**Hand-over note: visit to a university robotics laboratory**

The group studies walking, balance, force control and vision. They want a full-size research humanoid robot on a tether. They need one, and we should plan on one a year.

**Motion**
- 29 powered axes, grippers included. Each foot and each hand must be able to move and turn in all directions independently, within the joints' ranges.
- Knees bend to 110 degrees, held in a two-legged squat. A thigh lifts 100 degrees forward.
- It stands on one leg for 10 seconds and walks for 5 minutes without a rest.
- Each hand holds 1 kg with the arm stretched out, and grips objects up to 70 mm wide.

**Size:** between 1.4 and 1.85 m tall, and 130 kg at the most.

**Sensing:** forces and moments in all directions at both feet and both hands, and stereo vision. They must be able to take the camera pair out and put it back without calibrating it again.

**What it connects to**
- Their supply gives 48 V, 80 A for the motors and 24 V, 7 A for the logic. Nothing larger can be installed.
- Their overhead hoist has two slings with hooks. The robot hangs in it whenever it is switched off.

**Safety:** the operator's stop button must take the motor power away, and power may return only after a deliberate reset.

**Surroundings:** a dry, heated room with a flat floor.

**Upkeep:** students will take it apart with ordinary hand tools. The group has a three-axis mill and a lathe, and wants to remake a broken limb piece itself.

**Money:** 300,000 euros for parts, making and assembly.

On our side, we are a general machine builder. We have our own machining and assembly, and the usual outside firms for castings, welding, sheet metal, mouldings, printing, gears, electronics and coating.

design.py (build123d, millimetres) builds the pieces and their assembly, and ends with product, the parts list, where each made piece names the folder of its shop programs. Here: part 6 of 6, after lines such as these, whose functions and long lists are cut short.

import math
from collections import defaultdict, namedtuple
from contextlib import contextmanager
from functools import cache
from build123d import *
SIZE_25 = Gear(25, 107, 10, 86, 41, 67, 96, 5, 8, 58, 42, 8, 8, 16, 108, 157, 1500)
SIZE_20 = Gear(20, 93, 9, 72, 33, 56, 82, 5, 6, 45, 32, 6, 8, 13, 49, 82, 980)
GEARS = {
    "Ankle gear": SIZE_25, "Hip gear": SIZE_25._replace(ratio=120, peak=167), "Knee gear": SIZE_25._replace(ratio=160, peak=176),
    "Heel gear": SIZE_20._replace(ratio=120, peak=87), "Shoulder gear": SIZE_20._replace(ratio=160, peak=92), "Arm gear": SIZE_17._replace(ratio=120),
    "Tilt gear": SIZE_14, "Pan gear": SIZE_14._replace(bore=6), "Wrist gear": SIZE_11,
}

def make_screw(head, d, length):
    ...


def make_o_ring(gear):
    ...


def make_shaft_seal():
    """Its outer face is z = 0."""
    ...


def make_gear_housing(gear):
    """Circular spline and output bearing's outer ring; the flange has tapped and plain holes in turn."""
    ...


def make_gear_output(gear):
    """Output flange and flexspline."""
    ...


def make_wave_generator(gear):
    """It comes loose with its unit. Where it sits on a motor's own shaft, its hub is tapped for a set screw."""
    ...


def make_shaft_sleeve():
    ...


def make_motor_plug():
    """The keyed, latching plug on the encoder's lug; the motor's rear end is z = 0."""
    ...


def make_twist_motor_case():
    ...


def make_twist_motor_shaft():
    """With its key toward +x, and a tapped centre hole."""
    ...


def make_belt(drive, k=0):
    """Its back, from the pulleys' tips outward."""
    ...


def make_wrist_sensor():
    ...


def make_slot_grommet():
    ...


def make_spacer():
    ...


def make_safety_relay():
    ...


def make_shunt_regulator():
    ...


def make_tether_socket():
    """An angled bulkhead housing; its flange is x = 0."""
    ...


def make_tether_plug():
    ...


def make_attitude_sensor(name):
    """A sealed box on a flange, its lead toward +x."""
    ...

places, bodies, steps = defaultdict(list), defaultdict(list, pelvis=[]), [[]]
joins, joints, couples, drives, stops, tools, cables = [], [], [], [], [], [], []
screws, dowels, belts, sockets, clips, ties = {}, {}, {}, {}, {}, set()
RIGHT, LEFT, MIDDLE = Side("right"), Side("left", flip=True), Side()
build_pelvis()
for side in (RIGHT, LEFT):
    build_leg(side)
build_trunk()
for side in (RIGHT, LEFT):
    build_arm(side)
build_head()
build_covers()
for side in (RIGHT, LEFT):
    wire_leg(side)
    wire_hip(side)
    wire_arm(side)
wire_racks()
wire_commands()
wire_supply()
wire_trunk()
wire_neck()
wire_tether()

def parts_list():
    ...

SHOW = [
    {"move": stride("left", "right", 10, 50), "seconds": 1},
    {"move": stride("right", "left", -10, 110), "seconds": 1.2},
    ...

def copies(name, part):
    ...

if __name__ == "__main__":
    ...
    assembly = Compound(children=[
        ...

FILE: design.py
        *copies("O-ring 53", make_o_ring(SIZE_20)),  # O-ring 53
        *copies("O-ring 64", make_o_ring(SIZE_25)),  # O-ring 64
        *copies("Pan gear housing", make_gear_housing(GEARS["Pan gear"])),  # Pan gear housing
        *copies("Pan gear output", make_gear_output(GEARS["Pan gear"])),  # Pan gear output
        *copies("Pan gear wave generator", make_wave_generator(GEARS["Pan gear"])),  # Pan gear wave generator
        *copies("Rate gyro", make_attitude_sensor("Rate gyro")),  # Rate gyro
        *copies("Safety relay", make_safety_relay()),  # Safety relay
        *copies("Shaft seal", make_shaft_seal()),  # Shaft seal
        *copies("Shaft sleeve", make_shaft_sleeve()),  # Shaft sleeve
        *copies("Shoulder gear housing", make_gear_housing(GEARS["Shoulder gear"])),  # Shoulder gear housing
        *copies("Shoulder gear output", make_gear_output(GEARS["Shoulder gear"])),  # Shoulder gear output
        *copies("Shoulder gear wave generator", make_wave_generator(GEARS["Shoulder gear"])),  # Shoulder gear wave generator
        *copies("Shoulder lift belt", make_belt(*belts["Shoulder lift belt"])),  # Shoulder lift belt
        *copies("Shoulder swing belt", make_belt(*belts["Shoulder swing belt"])),  # Shoulder swing belt
        *copies("Shunt regulator", make_shunt_regulator()),  # Shunt regulator
        *copies("Slot grommet", make_slot_grommet()),  # Slot grommet
        *copies("Spacer", make_spacer()),  # Spacer
        *copies("Tether plug", make_tether_plug()),  # Tether plug
        *copies("Tether socket", make_tether_socket()),  # Tether socket
        *copies("Tilt gear housing", make_gear_housing(GEARS["Tilt gear"])),  # Tilt gear housing
        *copies("Tilt gear output", make_gear_output(GEARS["Tilt gear"])),  # Tilt gear output
        *copies("Tilt gear wave generator", make_wave_generator(GEARS["Tilt gear"])),  # Tilt gear wave generator
        *copies("Twist motor case", make_twist_motor_case()),  # Twist motor case
        *copies("Twist motor plug", make_motor_plug()),  # Twist motor plug
        *copies("Twist motor shaft", make_twist_motor_shaft()),  # Twist motor shaft
        *copies("Waist belt", make_belt(*belts["Waist belt"])),  # Waist belt
        *copies("Wrist gear housing", make_gear_housing(GEARS["Wrist gear"])),  # Wrist gear housing
        *copies("Wrist gear output", make_gear_output(GEARS["Wrist gear"])),  # Wrist gear output
        *copies("Wrist gear wave generator", make_wave_generator(GEARS["Wrist gear"])),  # Wrist gear wave generator
        *copies("Wrist pitch belt", make_belt(*belts["Wrist pitch belt"])),  # Wrist pitch belt
        *copies("Wrist sensor", make_wrist_sensor()),  # Wrist sensor
        *copies("Button screw M3x6", make_screw(*screws["Button screw M3x6"])),  # Button screw M3x6
        *copies("Button screw M3x8", make_screw(*screws["Button screw M3x8"])),  # Button screw M3x8
        *copies("Button screw M3x10", make_screw(*screws["Button screw M3x10"])),  # Button screw M3x10
        *copies("Button screw M3x14", make_screw(*screws["Button screw M3x14"])),  # Button screw M3x14
        *copies("Button screw M4x6", make_screw(*screws["Button screw M4x6"])),  # Button screw M4x6
        *copies("Button screw M4x8", make_screw(*screws["Button screw M4x8"])),  # Button screw M4x8
        *copies("Button screw M4x10", make_screw(*screws["Button screw M4x10"])),  # Button screw M4x10
        *copies("Button screw M4x40", make_screw(*screws["Button screw M4x40"])),  # Button screw M4x40
        *copies("Screw M2.5x6", make_screw(*screws["Screw M2.5x6"])),  # Screw M2.5x6
        *copies("Screw M2.5x12", make_screw(*screws["Screw M2.5x12"])),  # Screw M2.5x12
        *copies("Screw M3x8", make_screw(*screws["Screw M3x8"])),  # Screw M3x8
        *copies("Screw M3x10", make_screw(*screws["Screw M3x10"])),  # Screw M3x10
        *copies("Screw M3x12", make_screw(*screws["Screw M3x12"])),  # Screw M3x12
        *copies("Screw M3x14", make_screw(*screws["Screw M3x14"])),  # Screw M3x14
        *copies("Screw M4x10", make_screw(*screws["Screw M4x10"])),  # Screw M4x10
        *copies("Screw M4x12", make_screw(*screws["Screw M4x12"])),  # Screw M4x12
        *copies("Screw M4x14", make_screw(*screws["Screw M4x14"])),  # Screw M4x14
        *copies("Screw M4x16", make_screw(*screws["Screw M4x16"])),  # Screw M4x16
        *copies("Screw M4x20", make_screw(*screws["Screw M4x20"])),  # Screw M4x20
        *copies("Screw M4x35", make_screw(*screws["Screw M4x35"])),  # Screw M4x35
        *copies("Screw M4x50", make_screw(*screws["Screw M4x50"])),  # Screw M4x50
        *copies("Screw M5x12", make_screw(*screws["Screw M5x12"])),  # Screw M5x12
        *copies("Screw M5x16", make_screw(*screws["Screw M5x16"])),  # Screw M5x16
        *copies("Screw M5x20", make_screw(*screws["Screw M5x20"])),  # Screw M5x20
        *copies("Screw M5x35", make_screw(*screws["Screw M5x35"])),  # Screw M5x35
        *copies("Screw M5x40", make_screw(*screws["Screw M5x40"])),  # Screw M5x40
        *copies("Screw M5x50", make_screw(*screws["Screw M5x50"])),  # Screw M5x50
        *copies("Screw M6x16", make_screw(*screws["Screw M6x16"])),  # Screw M6x16
        *copies("Screw M6x20", make_screw(*screws["Screw M6x20"])),  # Screw M6x20
        *copies("Screw M6x25", make_screw(*screws["Screw M6x25"])),  # Screw M6x25
        *copies("Screw M8x16", make_screw(*screws["Screw M8x16"])),  # Screw M8x16
        *copies("Screw M8x20", make_screw(*screws["Screw M8x20"])),  # Screw M8x20
        *copies("Countersunk screw M3x10", make_screw(*screws["Countersunk screw M3x10"])),  # Countersunk screw M3x10
        *copies("Countersunk screw M3x12", make_screw(*screws["Countersunk screw M3x12"])),  # Countersunk screw M3x12
        *copies("Countersunk screw M3x16", make_screw(*screws["Countersunk screw M3x16"])),  # Countersunk screw M3x16
        *copies("Countersunk screw M4x16", make_screw(*screws["Countersunk screw M4x16"])),  # Countersunk screw M4x16
        *copies("Countersunk screw M5x16", make_screw(*screws["Countersunk screw M5x16"])),  # Countersunk screw M5x16
        *copies("Set screw M3x6", make_screw(*screws["Set screw M3x6"])),  # Set screw M3x6
        *copies("Set screw M4x8", make_screw(*screws["Set screw M4x8"])),  # Set screw M4x8
    ])

    product = {
        "name": "SURALP research humanoid",
        "yearly": 1,
        "pieces": parts_list(),
        "bodies": bodies,
        "joins": joins,
        "joints": joints,
        "stops": stops,
        "couples": couples,
        "drives": drives,
        "tools": tools,
        "balances": True,
        "cables": cables,
        "order": steps[0],
        "show": SHOW,
        "spec": {"grams": 114000, "size": [None, None, 1644], "volts": 48},
    }
